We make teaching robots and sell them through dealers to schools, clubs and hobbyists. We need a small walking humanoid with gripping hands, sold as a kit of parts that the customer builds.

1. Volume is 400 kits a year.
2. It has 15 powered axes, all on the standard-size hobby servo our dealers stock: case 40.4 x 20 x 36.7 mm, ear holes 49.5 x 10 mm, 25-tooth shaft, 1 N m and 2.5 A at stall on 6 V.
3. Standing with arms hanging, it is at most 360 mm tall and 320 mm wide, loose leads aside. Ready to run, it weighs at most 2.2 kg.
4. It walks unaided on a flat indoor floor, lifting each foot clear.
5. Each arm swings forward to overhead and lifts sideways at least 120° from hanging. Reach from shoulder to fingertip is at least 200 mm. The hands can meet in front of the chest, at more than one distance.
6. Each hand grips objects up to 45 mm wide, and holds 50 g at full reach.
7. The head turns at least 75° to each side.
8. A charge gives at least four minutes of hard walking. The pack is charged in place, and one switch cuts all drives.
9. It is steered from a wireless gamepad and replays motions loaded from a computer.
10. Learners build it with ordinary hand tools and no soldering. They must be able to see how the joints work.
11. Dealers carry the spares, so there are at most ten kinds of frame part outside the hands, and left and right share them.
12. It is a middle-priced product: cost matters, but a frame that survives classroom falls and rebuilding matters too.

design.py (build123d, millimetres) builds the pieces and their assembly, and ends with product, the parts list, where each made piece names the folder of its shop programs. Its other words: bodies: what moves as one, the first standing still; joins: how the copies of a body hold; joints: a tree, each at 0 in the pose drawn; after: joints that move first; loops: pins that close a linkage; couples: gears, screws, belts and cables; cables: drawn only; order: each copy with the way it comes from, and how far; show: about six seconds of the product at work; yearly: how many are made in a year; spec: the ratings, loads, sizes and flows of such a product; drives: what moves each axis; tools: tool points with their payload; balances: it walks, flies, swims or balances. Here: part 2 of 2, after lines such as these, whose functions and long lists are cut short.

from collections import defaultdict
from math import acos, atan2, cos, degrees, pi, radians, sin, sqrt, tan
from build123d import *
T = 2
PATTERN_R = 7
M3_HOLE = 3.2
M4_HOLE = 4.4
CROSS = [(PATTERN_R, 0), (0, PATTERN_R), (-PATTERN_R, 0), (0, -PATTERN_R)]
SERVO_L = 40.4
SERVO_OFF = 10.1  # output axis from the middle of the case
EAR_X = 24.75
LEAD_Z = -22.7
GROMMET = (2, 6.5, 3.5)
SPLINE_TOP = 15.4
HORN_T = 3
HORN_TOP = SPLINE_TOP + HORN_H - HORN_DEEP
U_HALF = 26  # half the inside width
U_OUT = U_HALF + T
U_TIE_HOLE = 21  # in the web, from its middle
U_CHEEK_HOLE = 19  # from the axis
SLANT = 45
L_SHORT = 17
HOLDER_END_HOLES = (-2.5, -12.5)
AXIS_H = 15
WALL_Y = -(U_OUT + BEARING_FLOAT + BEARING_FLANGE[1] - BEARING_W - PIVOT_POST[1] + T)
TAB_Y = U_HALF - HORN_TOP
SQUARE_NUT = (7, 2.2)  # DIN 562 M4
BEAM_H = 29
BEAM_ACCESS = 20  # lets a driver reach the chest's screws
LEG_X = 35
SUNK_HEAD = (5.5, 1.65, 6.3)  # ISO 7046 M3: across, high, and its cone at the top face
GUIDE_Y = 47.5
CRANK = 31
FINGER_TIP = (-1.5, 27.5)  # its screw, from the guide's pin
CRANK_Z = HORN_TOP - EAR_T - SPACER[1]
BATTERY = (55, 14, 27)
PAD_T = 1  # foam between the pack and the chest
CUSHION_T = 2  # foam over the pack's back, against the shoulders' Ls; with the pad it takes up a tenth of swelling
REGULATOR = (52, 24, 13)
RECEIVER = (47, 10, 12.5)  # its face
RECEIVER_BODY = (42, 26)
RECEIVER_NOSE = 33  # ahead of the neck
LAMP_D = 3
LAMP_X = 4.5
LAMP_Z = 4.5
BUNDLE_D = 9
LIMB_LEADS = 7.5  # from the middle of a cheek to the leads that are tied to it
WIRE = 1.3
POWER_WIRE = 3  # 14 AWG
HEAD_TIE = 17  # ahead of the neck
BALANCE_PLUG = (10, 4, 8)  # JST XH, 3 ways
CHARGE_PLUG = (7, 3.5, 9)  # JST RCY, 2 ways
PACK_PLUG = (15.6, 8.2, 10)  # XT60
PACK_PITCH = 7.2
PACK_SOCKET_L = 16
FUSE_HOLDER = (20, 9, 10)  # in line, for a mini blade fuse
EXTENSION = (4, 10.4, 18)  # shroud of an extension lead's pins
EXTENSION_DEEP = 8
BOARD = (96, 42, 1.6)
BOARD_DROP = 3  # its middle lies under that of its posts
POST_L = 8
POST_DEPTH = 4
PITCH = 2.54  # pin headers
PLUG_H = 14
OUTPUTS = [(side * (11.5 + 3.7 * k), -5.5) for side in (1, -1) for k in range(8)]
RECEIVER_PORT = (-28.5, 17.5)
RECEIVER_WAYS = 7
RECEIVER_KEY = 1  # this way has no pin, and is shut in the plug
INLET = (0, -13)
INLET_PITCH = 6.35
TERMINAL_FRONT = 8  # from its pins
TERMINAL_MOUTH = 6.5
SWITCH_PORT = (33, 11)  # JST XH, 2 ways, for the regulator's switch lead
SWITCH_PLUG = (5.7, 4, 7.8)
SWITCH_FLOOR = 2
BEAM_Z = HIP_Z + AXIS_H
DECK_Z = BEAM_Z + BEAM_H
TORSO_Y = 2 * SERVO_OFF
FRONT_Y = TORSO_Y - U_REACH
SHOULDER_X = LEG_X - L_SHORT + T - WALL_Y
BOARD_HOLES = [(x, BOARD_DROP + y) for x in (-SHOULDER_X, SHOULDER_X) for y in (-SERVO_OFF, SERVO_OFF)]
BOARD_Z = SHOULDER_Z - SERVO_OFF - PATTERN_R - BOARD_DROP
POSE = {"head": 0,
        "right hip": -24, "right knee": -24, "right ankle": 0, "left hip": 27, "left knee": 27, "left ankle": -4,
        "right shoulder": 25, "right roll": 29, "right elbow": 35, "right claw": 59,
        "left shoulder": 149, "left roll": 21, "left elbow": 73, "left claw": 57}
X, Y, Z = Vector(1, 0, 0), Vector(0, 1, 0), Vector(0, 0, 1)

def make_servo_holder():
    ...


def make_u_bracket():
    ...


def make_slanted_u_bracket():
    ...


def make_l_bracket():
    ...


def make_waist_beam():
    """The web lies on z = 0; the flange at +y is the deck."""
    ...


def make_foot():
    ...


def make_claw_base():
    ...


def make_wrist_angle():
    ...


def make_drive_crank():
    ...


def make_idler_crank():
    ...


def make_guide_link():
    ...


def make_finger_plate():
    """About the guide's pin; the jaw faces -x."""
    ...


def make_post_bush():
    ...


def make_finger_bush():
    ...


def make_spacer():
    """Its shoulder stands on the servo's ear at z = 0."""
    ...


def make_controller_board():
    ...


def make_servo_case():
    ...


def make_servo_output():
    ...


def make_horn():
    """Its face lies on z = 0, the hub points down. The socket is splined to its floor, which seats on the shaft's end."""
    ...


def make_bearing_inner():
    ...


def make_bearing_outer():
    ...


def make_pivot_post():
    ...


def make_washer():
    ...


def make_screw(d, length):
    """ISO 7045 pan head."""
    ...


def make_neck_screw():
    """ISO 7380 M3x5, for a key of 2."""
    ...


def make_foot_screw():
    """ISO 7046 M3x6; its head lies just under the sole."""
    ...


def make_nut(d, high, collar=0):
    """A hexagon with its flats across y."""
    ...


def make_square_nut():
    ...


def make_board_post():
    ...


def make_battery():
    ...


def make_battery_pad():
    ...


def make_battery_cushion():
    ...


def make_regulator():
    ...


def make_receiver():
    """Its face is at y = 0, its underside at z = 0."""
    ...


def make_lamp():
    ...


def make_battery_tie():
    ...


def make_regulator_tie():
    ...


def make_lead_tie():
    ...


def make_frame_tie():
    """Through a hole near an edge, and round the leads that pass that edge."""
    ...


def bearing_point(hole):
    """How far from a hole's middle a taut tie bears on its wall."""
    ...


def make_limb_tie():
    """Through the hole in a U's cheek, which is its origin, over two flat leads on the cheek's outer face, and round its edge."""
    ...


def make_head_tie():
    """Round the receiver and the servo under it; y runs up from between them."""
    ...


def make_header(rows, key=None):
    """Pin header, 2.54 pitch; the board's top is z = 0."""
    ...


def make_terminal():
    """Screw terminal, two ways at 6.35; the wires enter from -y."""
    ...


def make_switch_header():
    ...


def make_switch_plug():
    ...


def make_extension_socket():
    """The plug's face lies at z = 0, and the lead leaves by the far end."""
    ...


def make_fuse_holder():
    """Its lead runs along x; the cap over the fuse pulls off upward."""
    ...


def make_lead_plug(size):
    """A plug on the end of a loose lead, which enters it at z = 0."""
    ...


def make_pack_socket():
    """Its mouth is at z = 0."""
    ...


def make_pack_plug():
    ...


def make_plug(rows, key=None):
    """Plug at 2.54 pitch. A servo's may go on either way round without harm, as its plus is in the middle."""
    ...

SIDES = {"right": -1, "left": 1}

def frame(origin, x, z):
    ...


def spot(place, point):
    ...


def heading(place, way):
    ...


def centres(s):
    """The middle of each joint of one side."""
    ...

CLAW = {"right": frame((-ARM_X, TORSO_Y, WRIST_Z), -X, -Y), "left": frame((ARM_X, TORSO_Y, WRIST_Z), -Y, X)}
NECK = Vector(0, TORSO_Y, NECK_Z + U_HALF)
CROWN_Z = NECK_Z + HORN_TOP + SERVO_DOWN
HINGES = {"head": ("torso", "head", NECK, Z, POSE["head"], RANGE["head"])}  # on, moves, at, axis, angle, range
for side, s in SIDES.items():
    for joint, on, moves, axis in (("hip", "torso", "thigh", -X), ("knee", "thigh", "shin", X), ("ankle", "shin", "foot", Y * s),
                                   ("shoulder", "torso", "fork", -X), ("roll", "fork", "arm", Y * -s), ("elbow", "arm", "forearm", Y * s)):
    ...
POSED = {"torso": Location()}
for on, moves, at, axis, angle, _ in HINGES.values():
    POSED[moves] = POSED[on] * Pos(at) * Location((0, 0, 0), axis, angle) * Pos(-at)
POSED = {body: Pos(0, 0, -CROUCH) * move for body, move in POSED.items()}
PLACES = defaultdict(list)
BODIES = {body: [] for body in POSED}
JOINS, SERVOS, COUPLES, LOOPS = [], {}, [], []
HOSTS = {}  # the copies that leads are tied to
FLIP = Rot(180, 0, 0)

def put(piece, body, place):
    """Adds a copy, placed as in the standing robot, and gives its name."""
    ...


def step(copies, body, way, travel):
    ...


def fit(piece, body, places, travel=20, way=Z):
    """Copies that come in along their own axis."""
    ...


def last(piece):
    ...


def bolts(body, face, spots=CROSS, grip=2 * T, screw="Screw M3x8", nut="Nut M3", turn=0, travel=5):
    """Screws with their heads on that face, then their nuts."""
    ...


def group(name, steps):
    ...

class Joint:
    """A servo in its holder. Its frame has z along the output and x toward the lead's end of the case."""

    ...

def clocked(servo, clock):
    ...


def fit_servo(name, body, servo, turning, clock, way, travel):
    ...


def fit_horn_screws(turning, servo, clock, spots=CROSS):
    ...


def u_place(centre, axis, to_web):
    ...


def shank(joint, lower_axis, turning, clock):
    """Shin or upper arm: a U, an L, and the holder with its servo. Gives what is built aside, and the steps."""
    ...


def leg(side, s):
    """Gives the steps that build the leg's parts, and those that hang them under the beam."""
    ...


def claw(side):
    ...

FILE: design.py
def arm(side, s):
    """Gives the steps that build the arm, those that fix the shoulder's holder, and those that mount the arm."""
    at = centres(s)
    yoke, upper, forearm = (f"{side} {part}" for part in ("fork", "arm", "forearm"))
    shoulder = Joint(f"{side} shoulder", at["shoulder"], X * s, -Z, Y, "torso")
    roll = Joint(f"{side} roll", at["roll"], Y, -Z, X * -s, upper)
    elbow = Joint(f"{side} elbow", at["elbow"], Y, -Z, X * s, forearm)
    slant = Vector(s * sin(radians(SLANT)), 0, cos(radians(SLANT)))

    steps = claw(side) + fit("L bracket", forearm, [elbow.l_bracket()])
    for at_z in (-PATTERN_R, PATTERN_R):
        screw, nut = bolts(forearm, CLAW[side] * Pos(0, -T, at_z) * Rot(90, 0, 0), [(0, 0)])
        way = POSED[forearm] * CLAW[side]
        steps += [screw, {"put": nut["put"], "path": [heading(way, Y * 4.5), heading(way, Z * at_z * 6)]}]
    built = group(f"{side} elbow holder", elbow.build_holder())
    built += group(forearm, steps + elbow.mount() + elbow.fit_servo(upper, Z))
    roll_holder, steps = shank(roll, Y, yoke, slant)
    HOSTS[upper] = last("U bracket")
    built += roll_holder + group(upper, steps + step([f"@{forearm}"], upper, -Z, 45) + elbow.close(upper, Z))

    stand = frame((s * (LEG_X - L_SHORT), TORSO_Y, DECK_Z), Y * -s, Z)
    fixed = fit("L bracket", "torso", [stand]) + bolts("torso", stand * Pos(0, L_SHORT, T))
    posts = [frame((x, TORSO_Y + AXIS_H, BOARD_Z + y), X, Y) for x, y in BOARD_HOLES if x * s > 0]
    steps = [{"put": [put("Servo holder", "torso", shoulder.holder)]}]
    steps += fit("Board post", "torso", posts, 10) + fit("Screw M3x5", "torso", [post * Pos(0, 0, -T) * FLIP for post in posts], 8)
    built += group(f"{side} shoulder holder", steps)
    fixed += shoulder.mount(X * s, frame(at["shoulder"] - Z * 2 * SERVO_OFF + X * s * (WALL_Y + T), Y, X * s)) + shoulder.fit_servo(yoke, Z)

    steps = fit("Slanted U bracket", yoke, [frame(at["shoulder"] + X * s * U_HALF, Z, X * s)]) + fit_horn_screws(yoke, shoulder.servo, Z)
    steps += step([f"@{upper}"], yoke, X * s, 50) + roll.close(yoke, slant)
    return built, fixed, steps


def head(chest):
    """Gives the steps that build the head onto the loose chest, and those that add the receiver.
    The horn's screws have sockets: their key passes straight through the empty holes of the chest's lower cheek"""
    servo = frame(NECK - Z * TAB_Y, Y, -Z)
    horn = clocked(servo, X) * Pos(0, 0, HORN_TOP)
    steps = [{"put": [chest]}] + fit("Horn", "torso", [horn], 10, -Z) + fit("Neck screw", "torso", [horn * Pos(x, y, T) for x, y in CROSS], 8)
    steps += fit_servo("head", "head", servo, "torso", X, Z, 20) + fit("Screw M3x6", "torso", [horn], 10)
    face = Pos(0, TORSO_Y - RECEIVER_NOSE, CROWN_Z)
    unit = [put("Receiver", "head", face)]
    unit += [put(f"{colour} lamp", "head", face * Pos(x, LAMP_D, LAMP_Z) * Rot(90, 0, 0)) for colour, x in (("Red", -LAMP_X), ("Green", LAMP_X))]
    band = put("Head tie", "head", frame((0, TORSO_Y - HEAD_TIE, CROWN_Z), X, -Y))
    JOINS.extend([[band, unit[0], "tie"], [band, SERVOS["head"][0][0], "tie"]])
    return group("chest", steps), step(unit, "head", Z, 20) + [{"put": [band], "in_place": "tied"}]


def strap(piece, z, bracket):
    """Ties the last of these pieces behind the web of the chest or the beam."""
    band = put(f"{piece} tie", "torso", frame((0, FRONT_Y, z), -Z, X))
    JOINS.extend([[band, last(piece), "tie"], [band, bracket, "tie"]])
    return [{"put": [band], "in_place": "tied"}]


BOARD_AT = frame((0, TORSO_Y + AXIS_H + POST_L, BOARD_Z), -X, Y)
BOARD_TOP = BOARD_AT * Pos(0, 0, BOARD[2])
BATTERY_Z = DECK_Z + U_OUT + (PATTERN_R - U_TIE_HOLE) / 2
BATTERY_Y = FRONT_Y + T + PAD_T + BATTERY[1] / 2
REGULATOR_Y = FRONT_Y + T + REGULATOR[1] / 2
REGULATOR_Z = BEAM_Z + BEAM_H / 2


def controller():
    board = put("Controller board", "torso", BOARD_AT)
    ports = [BOARD_TOP * Pos(x, y) for x, y in OUTPUTS]
    port, switch = BOARD_TOP * Pos(RECEIVER_PORT) * Rot(0, 0, 90), BOARD_TOP * Pos(SWITCH_PORT)
    steps = [{"put": [board]}] + fit("Servo header", "torso", ports, 6) + fit("Receiver header", "torso", [port], 6) + fit("Switch header", "torso", [switch], 6)
    headers = [header for part in steps[1:] for header in part["put"]]
    steps += fit("Terminal", "torso", [BOARD_TOP * Pos(INLET)], 6)
    JOINS.extend([part, board, "solder"] for part in [*headers, last("Terminal")])
    built = group("controller", steps)
    steps = step(["@controller"], "torso", Y, 20) + fit("Screw M3x5", "torso", [BOARD_TOP * Pos(x, y) for x, y in BOARD_HOLES], 8)
    plugs = fit("Servo plug", "torso", [at * Pos(0, 0, PITCH) for at in ports], 8)
    plugs += fit("Receiver plug", "torso", [port * Pos(0, 0, PITCH)], 8) + fit("Switch plug", "torso", [switch * Pos(0, 0, SWITCH_FLOOR)], 8)
    JOINS.extend([plug, header, "press"] for plug, header in zip((plug for part in plugs for plug in part["put"]), headers))
    return built, steps + plugs


def supply(beam, chest):
    steps = step([put("Regulator", "torso", Pos(0, REGULATOR_Y, REGULATOR_Z))], "torso", Y, 50) + strap("Regulator", REGULATOR_Z, beam)
    steps += step([put("Battery pad", "torso", Pos(0, FRONT_Y + T + PAD_T / 2, BATTERY_Z))], "torso", X, 60)
    pack = [{"put": [put("Battery", "torso", Pos(0, BATTERY_Y, BATTERY_Z))]}]
    pack += step([put("Battery cushion", "torso", Pos(0, BATTERY_Y + (BATTERY[1] + CUSHION_T) / 2, BATTERY_Z))], "torso", Y, 10)
    JOINS.extend([[last("Battery pad"), chest, "glue"], [last("Battery cushion"), last("Battery"), "glue"]])
    return group("pack", pack), steps + step(["@pack"], "torso", X, 80) + strap("Battery", BATTERY_Z, chest)


def robot():
    """Places every copy, and gives the order of assembly."""
    beam = put("Waist beam", "torso", frame((0, FRONT_Y, REGULATOR_Z), -X, Y))
    chest = put("U bracket", "torso", u_place(Vector(0, TORSO_Y, DECK_Z + U_OUT), Z, -Y))
    torso = [{"put": [beam]}] + step(["@chest"], "torso", Z, 20) + bolts("torso", Pos(0, TORSO_Y, DECK_Z - T) * FLIP)
    legs = [leg(side, s) for side, s in SIDES.items()]
    arms = [arm(side, s) for side, s in SIDES.items()]
    chest_built, receiver = head(chest)
    board_built, board = controller()
    pack_built, power = supply(beam, chest)
    order = [part for limb in legs + arms for part in limb[0]] + chest_built + board_built + pack_built + torso
    order += [part for limb in arms + legs for part in limb[1]] + power
    return order + [part for limb in arms for part in limb[2]] + receiver + board


ORDER = robot()

# ---------------------------------------------------------------- leads
# Rails
#   7.4 V  pack, 45 C = 36 A: 3 mm wires by the XT60 and the 25 A blade fuse to the regulator. With every servo stalled it gives 34 A, which that fuse bears for seconds.
#          The regulator's switch lead takes the pack's plus (red, J19.1) to the main switch SW1, and back to its enable (white, J19.2): off, the drives are dead and the pack gives 0.1 mA.
#   6 V    regulator, 20 A and 40 A peak, against 15 x 2.5 = 37.5 A at stall and 12.4 A at the steady torque: two 3 mm wires to terminal J1,
#          then a resettable 2 A fuse before the middle pin of each of the sixteen outputs.
#   3.3 V  U2 on the board, 0.1 A, from the pack by SW1: processor U1, pose memory U3, receiver, and the buzzer that warns of a low pack. Poses and trims are loaded by USB, J20.
# Each servo holds its own bridge and potentiometer, stalls at 2.5 A, has no brake, and has one flat lead (brown ground, red 6 V,
# orange pulse). Outputs from the middle outward, on either side: spare plug (right) or head (left), ankle, knee, hip, shoulder,
# roll, elbow, claw. Ankles, elbows and claws have an extension of 300 after their own 320. The receiver has a six-wire lead to J2.
# Ties on the thighs, the left upper arm, the hips and the board take the pull off the plugs. From tie to tie each lead is drawn with the slack
# that its joints need; what is over lies coiled behind the back, and is left out
TWISTED = 3  # a flat lead turns into a tie or plug over so many spans
CHANNELS = ("head", "ankle", "knee", "hip", "shoulder", "roll", "elbow", "claw")
SERVO_COLOURS = ("#6b2a1c", "#d01c18", "#f06a1e")
RECEIVER_COLOURS = ("#202020", "#2f6fb5", "#e8d23c", "#f08a28", "#e8e8e8", "#d01c18")
POWER_COLOURS = ("#202020", "#d01c18")
LAYERS = {"knee": 0, "ankle": 1, "claw": 1, "elbow": 0, "roll": -1}  # how the flat leads lie on each other in a tie

ROUTES = {
    "head": {"head": [(5, 42, 289)], "torso": [(9, 47, 274), (13, 50, 257), (12, 62, 246), (10, 80, 240), (11, 86, 224), (11.5, 75, 215)]},
    "right ankle": {"foot": [(-14, 45, 19), (-16, 57, 22)], "shin": [(-32, 61, 22), (-50, 59, 25), (-60, 55, 40), (-67, 46, 64)], "thigh": [(-68, 34, 97), (-67, 22, 122), "thigh tie", (-68, 12, 149)],
                    "torso": [(-74, 21, 160), (-73, 36, 168), (-65, 46, 168), (-52, 49, 162), (-42, 45, 163), "hip tie", (-22, 45, 169), (-16, 47, 181)]},
    "right knee": {"shin": [(-23, 31, 115)], "thigh": [(-36, 42, 116), (-55, 43, 115), (-64.5, 30, 119), "thigh tie", (-65, 10, 149)],
                   "torso": [(-69, 17, 156), (-69, 36, 157), (-59, 48, 152), (-46, 45, 158), "hip tie", (-24, 41, 172), (-21, 44, 186), (-20, 60, 193), (-19, 80, 196), (-19, 82, 210)]},
    "right hip": {"torso": [(-23, -21, 149), (-35, -20, 142), (-28, -8, 133), (-16, -2, 130), (-15, 8, 139), (-14.5, 22, 145), (-14.5, 33, 148), (-19, 48, 153),
                            (-24, 60, 168), (-23, 76, 181), (-23, 88, 194), (-23, 83, 210)]},
    "right shoulder": {"torso": [(-34, 20, 260), (-46, 21, 265), (-58, 26, 265), (-63, 37, 257), (-57, 43, 249), (-40, 52, 250), (-36, 66, 244), (-29, 80, 228), (-26, 75, 216)]},
    "right roll": {"arm": [(-88, 23, 286)], "fork": [(-74, 27, 292), (-60, 33, 285)],
                   "torso": [(-52, 40, 272), (-48, 54, 263), (-43, 62, 250), (-47, 51, 238), "board tie", (-48, 53, 213), (-44, 66, 208), (-37, 79, 206), (-31, 77, 214)]},
    "right elbow": {"forearm": [(-141, -3, 230)], "arm": [(-143, 7, 244), (-138, 22, 251), (-130, 44, 251), (-112, 62, 250)], "torso": [(-86, 70, 250), (-62, 68, 249), (-51, 52, 238), "board tie"]},
    "right claw": {"forearm": [(-118, 2, 123), (-104, 2, 131), (-98, 3, 143)], "arm": [(-99, 7, 165), (-89, 16, 187)],
                   "torso": [(-78, 30, 204), (-70, 45, 218), (-66, 57, 236), (-57, 76, 241), (-45, 88, 237), (-38, 94, 248), (-42, 81, 258), (-53, 60, 256), (-54, 46, 240), "board tie"]},
    "left ankle": {"foot": [(13, -10, 20), (14, 3, 24)], "shin": [(32, 10, 26), (56, 11, 29), (70, 9, 56)], "thigh": [(74, 3, 80), (69, -6, 114), "thigh tie", (67, 4, 143)],
                   "torso": [(73, 18, 152), (71, 34, 157), (62, 46, 156), (50, 49, 157), (42, 45, 163), "hip tie", (22, 45, 169), (16, 47, 181)]},
    "left knee": {"shin": [(19, -25, 115), (19, -14, 114)], "thigh": [(28, -2, 108), (47, 5, 104), (62, 0, 107), (65, -6, 118), "thigh tie", (65, 4, 143)],
                  "torso": [(68, 17, 148), (66, 34, 149), (57, 46, 151), (44, 44, 159), "hip tie", (24, 41, 172), (21, 44, 186), (20, 60, 193), (19, 80, 196), (19, 82, 210)]},
    "left hip": {"torso": [(19, -23, 147), (19, -22, 136), (29, -7, 132), (27, 4, 133), (17, 10, 137), (14.5, 20, 146), (15.5, 34, 147), (14, 48, 155),
                           (15, 53, 171), (21, 66, 183), (23, 85, 191), (23, 85, 208)]},
    "left shoulder": {"torso": [(34, 20, 260), (46, 21, 265), (57, 26, 263), (57, 39, 258), (43, 48, 254), (34, 62, 246), (32, 79, 228), (27, 75, 216)]},
    "left roll": {"arm": [(100, 54, 207)], "torso": [(114, 57, 195), (120, 55, 182), (111, 56, 175), (96, 58, 184), (72, 60, 201), (53, 55, 211), "board tie",
                                                     (48, 53, 234), (43, 66, 236), (36, 81, 229), (31, 77, 217)]},
    "left elbow": {"forearm": [(149, 15, 274)], "arm": [(159, 15, 259), (157, 2, 251), (148, -16, 255), (135, -26, 259), "arm tie", (120, -17, 236), (106, -10, 218)], "fork": [(94, -7, 209), (83, -5, 202), "bundle tie"],
                   "torso": [(66, 12, 213), (65, 32, 213), (62, 49, 201), (55, 63, 196), (48, 63, 206), (49, 50, 211), "board tie"]},
    "left claw": {"forearm": [(52, -23, 297), (66, -35, 293), (90, -43, 289), (106, -47, 282)], "arm": [(122, -42, 271), (129, -30, 260), "arm tie", (117, -21, 238), (111, -15, 222), (110, -7, 204)],
                  "fork": [(97, -9, 204), (84, -7, 202), "bundle tie"], "torso": [(65, 13, 209), (62, 37, 205), (54, 46, 211), "board tie"]},
}
# Where an extension's socket hangs, which way the lead runs there, and the extension's own way
EXTENSIONS = {
    "right ankle": ((-15, 69, 189), Y, [(-15, 90, 197), (-15, 85, 211)]),
    "left ankle": ((15, 69, 189), Y, [(15, 90, 197), (15, 85, 211)]),
    "right elbow": ((-51, 60, 199), Y - Z, [(-46, 81, 188), (-38, 91, 200), (-34, 82, 213)]),
    "right claw": ((-59, 59, 198), Y - Z, [(-55, 83, 185), (-44, 95, 199), (-38, 85, 213)]),
    "left elbow": ((51, 63, 242), Y * 2 + Z, [(47, 87, 245), (39, 96, 230), (35, 86, 216)]),
    "left claw": ((59, 63, 243), Y * 2 + Z, [(55, 89, 246), (45, 99, 230), (39, 88, 216)]),
}
RECEIVER_ROUTE = {"head": [(11, 35, 299)], "torso": [(14, 46, 284), (19, 46, 268), (23, 57, 260), (26, 76, 260), (27, 88, 249), (28, 79, 239)]}
BATTERY_ROUTE = {"torso": [(41, 0, 206), (52, 9, 198), (56, 24, 185), (62, 36, 175), (66, 49, 167), (61, 61, 163)]}
PACK_AT = (40, 66, 162)
FUSE_AT = (6, 66, 165.5)
FEED_ROUTE = {"torso": [(-14, 62, 164), (-18, 51, 165), (-12, 40, 166), "beam tie", (14, 36, 172), (30, 30, 179), (41, 18, 181), (38, 7, 181)]}
OUTLET_X = 7
OUTLET_ROUTE = [(6, 36, 181), (4, 48, 186)]
SWITCH_ROUTE = {"torso": [(-14, 30, 184), (-10, 44, 191), (-9, 62, 200), (-9, 74, 216), (-20, 76, 230), (-31, 68, 232)]}
BALANCE_AT, BALANCE_ROUTE = (57, -4, 249), [(41, -3, 230), (49, -4, 242)]
CHARGE_AT, CHARGE_WAY, CHARGE_ROUTE = (104, 60, 167), (11, 0, -9), [(45, -5, 206), (63, 15, 194), (81, 42, 181), (94, 56, 173)]
SPARE_AT, SPARE_ROUTE = (80, 8, 184), [(-11, 72, 211), (-6, 79, 198), (8, 76, 181), (32, 58, 177), (48, 44, 173), (54, 33, 166), (63, 23, 167), (71, 13, 177)]
BUNDLE_AT, BUNDLE_WAY, BUNDLE_TAIL = (75, 0, 205), (-3, 3, 2), (2, -1, 3)  # the tie round the left arm's leads

PASSES = {}


def anchor(name, piece, body, host, place, first):
    band = put(piece, body, place)
    JOINS.extend([[band, host, "tie"]] if host else [])
    ORDER.append({"put": [band], "in_place": "tied"})
    PASSES[name] = POSED[body] * place * first


def frame_tie(name, host, hole, d, normal, outward, thickness=T, room=0.8):
    """A ring through that hole of a plate and round the edge beside it."""
    centre = hole + outward * (bearing_point(d) + sqrt(BUNDLE_D ** 2 - thickness ** 2) / 2)
    anchor(name, "Frame tie", "torso", host, frame(centre, normal, normal.cross(outward)), frame((0, room, 0), Z, Y))


def limb_tie(name, body, hole, normal, edge):
    anchor(name, "Limb tie", body, HOSTS[body], frame(hole, normal, normal.cross(edge)), frame(((T + WIRE) / 2, LIMB_LEADS, 0), Z, X))


for side, s in SIDES.items():
    limb_tie(f"{side} thigh tie", f"{side} thigh", centres(s)["hip"] + X * s * (U_OUT - T / 2) - Z * U_CHEEK_HOLE, X * s, Y)
    frame_tie(f"{side} hip tie", HOSTS[f"{side} hip"], Vector(s * (LEG_X + HOLDER_END_HOLES[0]), SERVO_OFF + EAR_X, BEAM_Z - T / 2), M4_HOLE, Z, Y)
    frame_tie(f"{side} board tie", last("Controller board"), spot(BOARD_AT, (-s * SHOULDER_X, BOARD_DROP, BOARD[2] / 2)), M3_HOLE, Y, X * s, BOARD[2])
limb_tie("left arm tie", "left arm", centres(1)["elbow"] + Y * (U_OUT - T / 2) + Z * U_CHEEK_HOLE, Y, X)
frame_tie("beam tie", last("Waist beam"), Vector(0, TORSO_Y, BEAM_Z + T / 2), BEAM_ACCESS, Z, Y, room=POWER_WIRE / 2)
anchor("left bundle tie", "Lead tie", "left fork", None, POSED["left fork"].inverse() * frame(BUNDLE_AT, Vector(BUNDLE_TAIL).cross(Vector(BUNDLE_WAY)), BUNDLE_WAY), frame((0, -WIRE / 2, 0), Z, Y))


def ribbon(stops, colours, d):
    """Wires side by side."""
    points = [at.position if isinstance(at, Location) else Vector(at) for _, at in stops]
    ways = [heading(stops[0][1], X), *(((b - a).normalized() + (c - b).normalized()).normalized() for a, b, c in zip(points, points[1:], points[2:])), heading(stops[-1][1], X)]
    across, held = [heading(stops[0][1], Y)], 0
    for k, (_, at) in enumerate(stops[1:], 1):
        if isinstance(at, Location):
            ways[k] = heading(at, X) * (1 if heading(at, X).dot(ways[k]) > 0 else -1)
        before, way = ways[k - 1], ways[k]
        across.append((across[-1] - (before + way) * (across[-1].dot(way) / (1 + before.dot(way)))).normalized())
        if isinstance(at, Location):
            goal = heading(at, Y) * (1 if k == len(stops) - 1 or heading(at, Y).dot(across[k]) > 0 else -1)  # a tie takes it either way up
            twist, spans = atan2(way.dot(across[k].cross(goal)), across[k].dot(goal)), min(TWISTED, k - held)
            for back in range(spans):
                turn = twist * (1 - back / spans)
                across[k - back] = across[k - back] * cos(turn) + ways[k - back].cross(across[k - back]) * sin(turn)
            held = k
    return [{"d": d, "finish": f"{colour} plastic",
             "through": [[body, point + a * d * (k - (len(colours) - 1) / 2), way] for (body, _), point, a, way in zip(stops, points, across, ways)]}
            for k, colour in enumerate(colours)]


def end_at(body, point, way, across):
    return body, POSED[body] * frame(point, way, way.cross(across))


def hanging(place, z, way=1):
    return "torso", place * frame((0, 0, z), Z * way, (Z * way).cross(X))


def hang(piece, place, way=Y):
    """Adds a plug or holder that hangs on its lead."""
    ORDER.extend(step([put(piece, "torso", POSED["torso"].inverse() * place)], "torso", way, 30))


def hang_pair(name, socket, plug, place):
    """A socket and its plug are pushed together, and then hung there."""
    at = POSED["torso"].inverse() * place
    ORDER.extend(group(name, [{"put": [put(socket, "torso", at)]}] + fit(plug, "torso", [at], 12)) + step([f"@{name}"], "torso", Y, 30))
    JOINS.append([last(plug), last(socket), "press"])


def via(route, side="", layer=0):
    """The stops of a route; a word in it names a tie."""
    return [(on if on in POSED else f"{side} {on}", PASSES[f"{side} {at}".strip()] * Pos(0, 0, layer * WIRE) if isinstance(at, str) else at)
            for on, points in route.items() for at in points]


def output_end(channel):
    return end_at("torso", spot(BOARD_TOP, (*OUTPUTS[channel], PITCH + PLUG_H)), -Y, Z)


def servo_lead(name):
    _, body, servo = SERVOS[name]
    side, _, joint = name.rpartition(" ")
    stops = [(body, POSED[body] * servo * Pos(SERVO_L / 2 - SERVO_OFF + GROMMET[0], 0, LEAD_Z)), *via(ROUTES[name], side, LAYERS.get(joint, 0))]
    end = output_end(CHANNELS.index(joint) + len(CHANNELS) * (side != "right"))
    if name not in EXTENSIONS:
        return ribbon([*stops, end], SERVO_COLOURS, WIRE)
    at, way, route = EXTENSIONS[name]
    place = frame(at, X.cross(way), -way)
    hang_pair(f"{name} extension", "Extension socket", "Servo plug", place * Rot(0, 0, 90))
    return (ribbon([*stops, hanging(place, PLUG_H, -1)], SERVO_COLOURS, WIRE)
            + ribbon([hanging(place, EXTENSION_DEEP - EXTENSION[2], -1), *via({"torso": route}, side, LAYERS[joint]), end], SERVO_COLOURS, WIRE))


def battery_end(y, z, across):
    return end_at("torso", (BATTERY[0] / 2, BATTERY_Y + y, BATTERY_Z + z), X, across)


def regulator_back(x):
    return end_at("torso", (x, REGULATOR_Y + REGULATOR[1] / 2, REGULATOR_Z), Y, X)


def loose_plug(piece, place, start, route, colours, way=-Y):
    hang(piece, place, way)
    return ribbon([start, *via({"torso": route}), hanging(place, 0)], colours, WIRE)


def power_leads():
    """From the pack by its plug and the fuse to the regulator, and from there to the board. Plug and socket hang free behind the beam, where two hands get at them."""
    pair, fuse = frame(PACK_AT, Z, X), frame(FUSE_AT, -X, Y)
    hang_pair("pack plug", "Pack socket", "Pack plug", pair)
    hang("Fuse holder", fuse)
    inlet = end_at("torso", (REGULATOR[0] / 2, REGULATOR_Y, REGULATOR_Z), -X, Z)
    pack = ribbon([battery_end(0, -9, Z), *via(BATTERY_ROUTE), hanging(pair, PACK_PLUG[2], -1)], POWER_COLOURS, POWER_WIRE)
    feed = ribbon([hanging(pair, -PACK_SOCKET_L, -1), *via(FEED_ROUTE), inlet], POWER_COLOURS, POWER_WIRE)
    for way, to, on in zip((-1, 1), pack, feed):  # the wires part to meet the pins
        to["through"][-1][1], on["through"][0][1] = (spot(pair, (way * PACK_PITCH / 2, 0, z)) for z in (PACK_PLUG[2], -PACK_SOCKET_L))
    black, red = (wire["through"] for wire in feed)
    ends = [["torso", spot(fuse, (way * FUSE_HOLDER[0] / 2, 0, 0)), -X] for way in (-1, 1)]
    black.insert(1, ["torso", Vector(FUSE_AT) - Z * (FUSE_HOLDER[1] / 2 + POWER_WIRE), -X])
    wires = [*pack, feed[0], feed[1] | {"through": [red[0], ends[0]]}, feed[1] | {"through": [ends[1], *red[1:]]}]
    for way, colour in zip((-1, 1), POWER_COLOURS):
        mouth = end_at("torso", spot(BOARD_TOP, (INLET[0] - way * INLET_PITCH / 2, INLET[1] - TERMINAL_FRONT, TERMINAL_MOUTH)), Z, X)
        wires += ribbon([regulator_back(way * OUTLET_X), *[("torso", (way * x, y, z)) for x, y, z in OUTLET_ROUTE], mouth], [colour], POWER_WIRE)
    port = end_at("torso", spot(BOARD_TOP, (*SWITCH_PORT, SWITCH_FLOOR + SWITCH_PLUG[2])), -Y, X)
    return wires + ribbon([regulator_back(-2 * OUTLET_X), *via(SWITCH_ROUTE), port], ("#e8e8e8", "#d01c18"), WIRE)


CABLES = [wire for name in SERVOS for wire in servo_lead(name)] + power_leads()
CABLES += ribbon([end_at("head", (8, TORSO_Y - RECEIVER_NOSE + RECEIVER[1] + RECEIVER_BODY[1], CROWN_Z + RECEIVER[2] / 2), Y, X), *via(RECEIVER_ROUTE),
                  end_at("torso", spot(BOARD_TOP, (*RECEIVER_PORT, PITCH + PLUG_H)), -Y, X)], RECEIVER_COLOURS, 1)
CABLES += loose_plug("Balance plug", frame(BALANCE_AT, Z, X), battery_end(0, 11, Z), BALANCE_ROUTE, ("#d01c18", "#e8e8e8", "#202020"))  # 2S JST XH: plus, tap, minus
CABLES += loose_plug("Charge plug", frame(CHARGE_AT, Y, CHARGE_WAY), battery_end(-4.5, -11, Y), CHARGE_ROUTE, POWER_COLOURS, Y)
CABLES += loose_plug("Spare plug", frame(SPARE_AT, Z, X), end_at("torso", spot(BOARD_TOP, (OUTPUTS[0][0], OUTPUTS[0][1] - PITCH / 2, PITCH + PLUG_H)), Y, Z), SPARE_ROUTE, POWER_COLOURS)


def copies(piece, shape):
    return [place * shape for place in PLACES[piece]]


if __name__ == "__main__":
    assembly = Compound(children=[
        *copies("Waist beam", make_waist_beam()),  # Waist beam
        *copies("Servo holder", make_servo_holder()),  # Servo holder
        *copies("U bracket", make_u_bracket()),  # U bracket
        *copies("Slanted U bracket", make_slanted_u_bracket()),  # Slanted U bracket
        *copies("L bracket", make_l_bracket()),  # L bracket
        *copies("Foot", make_foot()),  # Foot
        *copies("Claw base", make_claw_base()),  # Claw base
        *copies("Wrist angle", make_wrist_angle()),  # Wrist angle
        *copies("Drive crank", make_drive_crank()),  # Drive crank
        *copies("Idler crank", make_idler_crank()),  # Idler crank
        *copies("Guide link", make_guide_link()),  # Guide link
        *copies("Finger plate", make_finger_plate()),  # Finger plate
        *copies("Post bush", make_post_bush()),  # Post bush
        *copies("Finger bush", make_finger_bush()),  # Finger bush
        *copies("Spacer", make_spacer()),  # Spacer
        *copies("Controller board", make_controller_board()),  # Controller board
        *copies("Servo case", make_servo_case()),  # Servo case
        *copies("Servo output", make_servo_output()),  # Servo output
        *copies("Horn", make_horn()),  # Horn
        *copies("Bearing inner ring", make_bearing_inner()),  # Bearing inner ring
        *copies("Bearing outer ring", make_bearing_outer()),  # Bearing outer ring
        *copies("Pivot post", make_pivot_post()),  # Pivot post
        *copies("Washer", make_washer()),  # Washer
        *copies("Board post", make_board_post()),  # Board post
        *copies("Screw M3x5", make_screw(3, 5)),  # Screw M3x5
        *copies("Screw M3x6", make_screw(3, 6)),  # Screw M3x6
        *copies("Screw M3x8", make_screw(3, 8)),  # Screw M3x8
        *copies("Screw M3x14", make_screw(3, 14)),  # Screw M3x14
        *copies("Screw M3x20", make_screw(3, 20)),  # Screw M3x20
        *copies("Screw M4x8", make_screw(4, 8)),  # Screw M4x8
        *copies("Neck screw", make_neck_screw()),  # Neck screw
        *copies("Foot screw", make_foot_screw()),  # Foot screw
        *copies("Nut M3", make_nut(3, 2.4)),  # Nut M3
        *copies("Lock nut M3", make_nut(3, 2.4, 1.6)),  # Lock nut M3
        *copies("Nut M4", make_nut(4, 3.2)),  # Nut M4
        *copies("Square nut M4", make_square_nut()),  # Square nut M4
        *copies("Battery", make_battery()),  # Battery
        *copies("Battery pad", make_battery_pad()),  # Battery pad
        *copies("Battery cushion", make_battery_cushion()),  # Battery cushion
        *copies("Battery tie", make_battery_tie()),  # Battery tie
        *copies("Regulator", make_regulator()),  # Regulator
        *copies("Regulator tie", make_regulator_tie()),  # Regulator tie
        *copies("Receiver", make_receiver()),  # Receiver
        *copies("Red lamp", make_lamp()),  # Red lamp
        *copies("Green lamp", make_lamp()),  # Green lamp
        *copies("Head tie", make_head_tie()),  # Head tie
        *copies("Lead tie", make_lead_tie()),  # Lead tie
        *copies("Limb tie", make_limb_tie()),  # Limb tie
        *copies("Frame tie", make_frame_tie()),  # Frame tie
        *copies("Servo header", make_header(3)),  # Servo header
        *copies("Receiver header", make_header(RECEIVER_WAYS, RECEIVER_KEY)),  # Receiver header
        *copies("Servo plug", make_plug(3)),  # Servo plug
        *copies("Receiver plug", make_plug(RECEIVER_WAYS, RECEIVER_KEY)),  # Receiver plug
        *copies("Extension socket", make_extension_socket()),  # Extension socket
        *copies("Switch header", make_switch_header()),  # Switch header
        *copies("Switch plug", make_switch_plug()),  # Switch plug
        *copies("Fuse holder", make_fuse_holder()),  # Fuse holder
        *copies("Terminal", make_terminal()),  # Terminal
        *copies("Pack socket", make_pack_socket()),  # Pack socket
        *copies("Pack plug", make_pack_plug()),  # Pack plug
        *copies("Balance plug", make_lead_plug(BALANCE_PLUG)),  # Balance plug
        *copies("Charge plug", make_lead_plug(CHARGE_PLUG)),  # Charge plug
        *copies("Spare plug", make_lead_plug(CHARGE_PLUG)),  # Spare plug
    ])

SHEET = "aluminium 6061-T4"
BLACK = "black anodised"
SILVER = "aluminium"
SERVO = "hobby servo MG996R, standard size, metal gears, 180 deg, 6 V, 1 N m and 2.5 A at stall, lead 320 long"
BEARING = "flanged ball bearing F693ZZ, 3 x 8 x 4"
RADIO = "2.4 GHz gamepad receiver, 3.3 V, with power and link lamps, in a set with its gamepad"
TIE = {"material": "pa66", "finish": "white plastic", "flexible": True}
PLATED = {"finish": "nickel"}


def made(piece, material, finish):
    return {piece: {"folder": piece.lower().replace(" ", "_"), "material": material, "finish": finish}}


def thread(male, top, bottom, at=(0, 0), d=3, pitch=0.5):
    return {"male": male, "d": d, "pitch": pitch, "from": [*at, top], "to": [*at, bottom]}


def moves(**angles):
    return {name.replace("_", " "): angle - POSE[name.replace("_", " ")] for name, angle in angles.items()}


product = {
    "name": "15-axis servo humanoid kit with claws",
    "yearly": 400,
    "pieces": {
        **{k: v for piece in ("Waist beam", "Servo holder", "U bracket", "Slanted U bracket", "L bracket", "Foot") for k, v in made(piece, SHEET, BLACK).items()},
        **{k: v for piece in ("Claw base", "Wrist angle", "Drive crank", "Idler crank", "Guide link", "Finger plate") for k, v in made(piece, SHEET, SILVER).items()},
        **made("Post bush", "stainless steel 303", "stainless steel"),
        **made("Finger bush", "stainless steel 303", "stainless steel"),
        **made("Spacer", "aluminium 6061-T6", "plain aluminium"),
        **made("Controller board", "FR4", "black plastic"),
        "Servo case": {"bought": SERVO, "material": "pa6, glass-filled", "finish": "black plastic", "grams": 53.8},
        "Servo output": {"bought": SERVO, "material": "brass", "finish": "brass", "grams": 1.2, "threads": [thread(False, SPLINE_TOP, SPLINE_TOP - 6)]},
        "Horn": {"bought": "servo disc horn 25T, aluminium, 20 across, four M3 holes on a circle of 14", "material": "aluminium", "finish": BLACK, "grams": 2.5,
                 "threads": [thread(False, 0, -HORN_T, at) for at in CROSS]},
        "Bearing inner ring": {"bought": BEARING, "material": "steel", "finish": "steel", "grams": 0.25},
        "Bearing outer ring": {"bought": BEARING, "material": "steel", "finish": "steel", "grams": 0.7},
        "Pivot post": {"bought": "STANDOFF M3x3"},
        "Washer": {"bought": "ISO7089 M3"},
        "Board post": {"bought": "hexagon standoff M3 x 8, female-female, 5.5 across flats, brass", "material": "brass", "finish": "brass", "grams": 1.41,
                       "threads": [thread(False, 0, POST_DEPTH), thread(False, POST_L, POST_L - POST_DEPTH)]},
        # Plain nuts and the screws in horns and posts are set with medium threadlocker, which is not listed
        **{f"Screw {size}": {"bought": f"ISO7045 {size}", **PLATED} for size in ("M3x5", "M3x6", "M3x8", "M3x14", "M3x20", "M4x8")},
        "Neck screw": {"bought": "ISO7380 M3x5", **PLATED},
        "Foot screw": {"bought": "countersunk cross-recess screw ISO 7046, M3 x 6", "material": "steel", "grams": 0.35, "threads": [thread(True, -SUNK_HEAD[1], -6)], **PLATED},
        "Nut M3": {"bought": "ISO4032 M3", **PLATED},
        "Lock nut M3": {"bought": "ISO10511 M3", **PLATED},
        "Nut M4": {"bought": "ISO4032 M4", **PLATED},
        "Square nut M4": {"bought": "thin square nut DIN 562, M4, 7 across flats", "material": "steel", "grams": 0.65, "threads": [thread(False, 0, SQUARE_NUT[1], d=4, pitch=0.7)], **PLATED},
        "Battery": {"bought": "lithium polymer battery pack 2S, 7.4 V, 800 mAh, 45 C, with protection board and thermistor under its sleeve", "material": "lithium cells in shrink sleeve", "finish": "black plastic", "grams": 45},
        "Regulator": {"bought": "step-down regulator module (UBEC) 7.4 V to 6 V, 20 A, 40 A peak, with a fused on-off lead; off it draws 0.1 mA", "material": "board in shrink sleeve", "finish": "black plastic", "grams": 36},
        "Receiver": {"bought": RADIO, "material": "abs", "finish": "black plastic", "grams": 12},
        "Red lamp": {"bought": RADIO, "material": "epoxy", "finish": "#ff1030 plastic", "grams": 0.05},
        "Green lamp": {"bought": RADIO, "material": "epoxy", "finish": "#c8f060 plastic", "grams": 0.05},
        "Battery pad": {"bought": "self-adhesive foam pad, cut from tape 30 x 1", "material": "foam", "finish": "black foam", "grams": 0.1},
        "Battery cushion": {"bought": "self-adhesive foam pad, cut from tape 25 x 2", "material": "foam", "finish": "black foam", "grams": 0.3},
        **{f"{kind} tie": {"bought": "cable tie 2.5 x 100, nylon, 80 N", "grams": 0.15, **TIE} for kind in ("Lead", "Limb", "Frame")},
        "Battery tie": {"bought": "cable tie 2.5 x 160, nylon, 80 N", "grams": 0.35, **TIE},
        "Regulator tie": {"bought": "cable tie 2.5 x 160, nylon, 80 N", "grams": 0.3, **TIE},
        "Head tie": {"bought": "cable tie 2.5 x 200, nylon, 80 N", "grams": 0.55, **TIE},
        "Servo header": {"bought": "pin header 1x3, 2.54 mm pitch, straight", "material": "brass", "finish": "black plastic", "grams": 0.18},
        "Receiver header": {"bought": "pin header 1x7, 2.54 mm pitch, straight, one pin left out as its key", "material": "brass", "finish": "black plastic", "grams": 0.36},
        "Servo plug": {"bought": "servo plug JR, 3 ways, 2.54 mm pitch, 3 A", "material": "pa66", "finish": "black plastic", "grams": 0.5},
        "Receiver plug": {"bought": "crimp plug, 7 ways, 2.54 mm pitch, one way shut as its key", "material": "pa66", "finish": "black plastic", "grams": 1},
        "Extension socket": {"bought": "servo extension lead JR, 300 long, 22 AWG, 3 A, its shrouded and keyed end", "material": "pa66", "finish": "black plastic", "grams": 3},
        "Switch header": {"bought": "board socket JST XH, 2 ways, straight, 3 A", "material": "pa66", "finish": "white plastic", "grams": 0.3},
        "Switch plug": {"bought": "crimp plug JST XH, 2 ways, 3 A", "material": "pa66", "finish": "white plastic", "grams": 0.2},
        "Fuse holder": {"bought": "in-line fuse holder, 14 AWG, 30 A, with cap and mini blade fuse 25 A", "material": "pvc", "finish": "black plastic", "grams": 6},
        "Terminal": {"bought": "screw terminal for boards, 2 ways, 6.35 mm pitch, 4 mm2, 32 A, 40 A peak", "material": "pa66", "finish": "green plastic", "grams": 6},
        "Pack socket": {"bought": "battery socket XT60, 2 ways, 30 A, 60 A peak", "material": "pa66", "finish": "black plastic", "grams": 3.5},
        "Pack plug": {"bought": "battery plug XT60, 2 ways, 30 A, 60 A peak", "material": "pa66", "finish": "black plastic", "grams": 3.5},
        "Balance plug": {"bought": "balance plug JST XH, 3 ways", "material": "pa66", "finish": "white plastic", "grams": 0.3},
        "Charge plug": {"bought": "charge plug JST RCY, 2 ways", "material": "pa66", "finish": "red plastic", "grams": 0.3},

        "Spare plug": {"bought": "accessory plug JST RCY, 2 ways, 3 A", "material": "pa66", "finish": "red plastic", "grams": 0.3},
    },
    "bodies": BODIES,
    "joins": JOINS,
    "joints": [{"name": name, "type": "hinge", "on": on, "moves": moved, "at": spot(POSED[on], at), "axis": heading(POSED[on], axis), "range": [end - angle for end in ends],
                **({"after": moves(left_elbow=0)} if name in ("left shoulder", "left roll") else {})}  # nothing locks: the controller opens the folded arm first
               for name, (on, moved, at, axis, angle, ends) in HINGES.items()],
    "loops": LOOPS,
    "couples": COUPLES,
    "drives": [{"joint": name, "by": unit, "rated": 0.33, "peak": 1, "speed": 350, "brake": False} for name, (unit, _, _) in SERVOS.items()],
    "tools": [{"on": BODIES[f"{side} drive finger"][0], "at": spot(POSED[f"{side} forearm"] * CLAW[side], (0, GUIDE_Y + CRANK / 2 + FINGER_TIP[1], CRANK_Z - T)), "payload_kg": 0.05} for side in SIDES],
    # It walks by stored poses on its large feet, with no sense of balance
    "balances": True,
    "cables": CABLES,
    "order": ORDER,
    "show": [
        {"move": moves(head=-40, right_shoulder=80, right_roll=10, right_elbow=20, left_shoulder=90, left_roll=60, left_elbow=30, left_claw=5), "seconds": 1.2},
        {"move": moves(right_claw=8, left_claw=60), "seconds": 0.6},
        {"move": moves(head=0, right_ankle=10, left_ankle=-10, right_hip=0, right_knee=10, left_hip=0, left_knee=0, right_shoulder=130, right_roll=25, right_elbow=50, left_shoulder=60), "seconds": 1},
        {"move": moves(head=40, right_ankle=0, left_ankle=0, right_hip=25, right_knee=25, left_hip=-25, left_knee=-25, right_shoulder=150, left_shoulder=25, left_roll=30, left_elbow=38), "seconds": 1},
        {"move": moves(right_claw=60, left_claw=8, right_roll=60, left_roll=80), "seconds": 0.8},
        {"move": {name: 0 for name in POSE}, "seconds": 1.4},
    ],
    # The mass is an estimate: 1.6 kg for the kit, with 0.1 kg of battery, regulator, board and receiver
    "spec": {"grams": 1700, "volts": 6, "watts": 60},
}
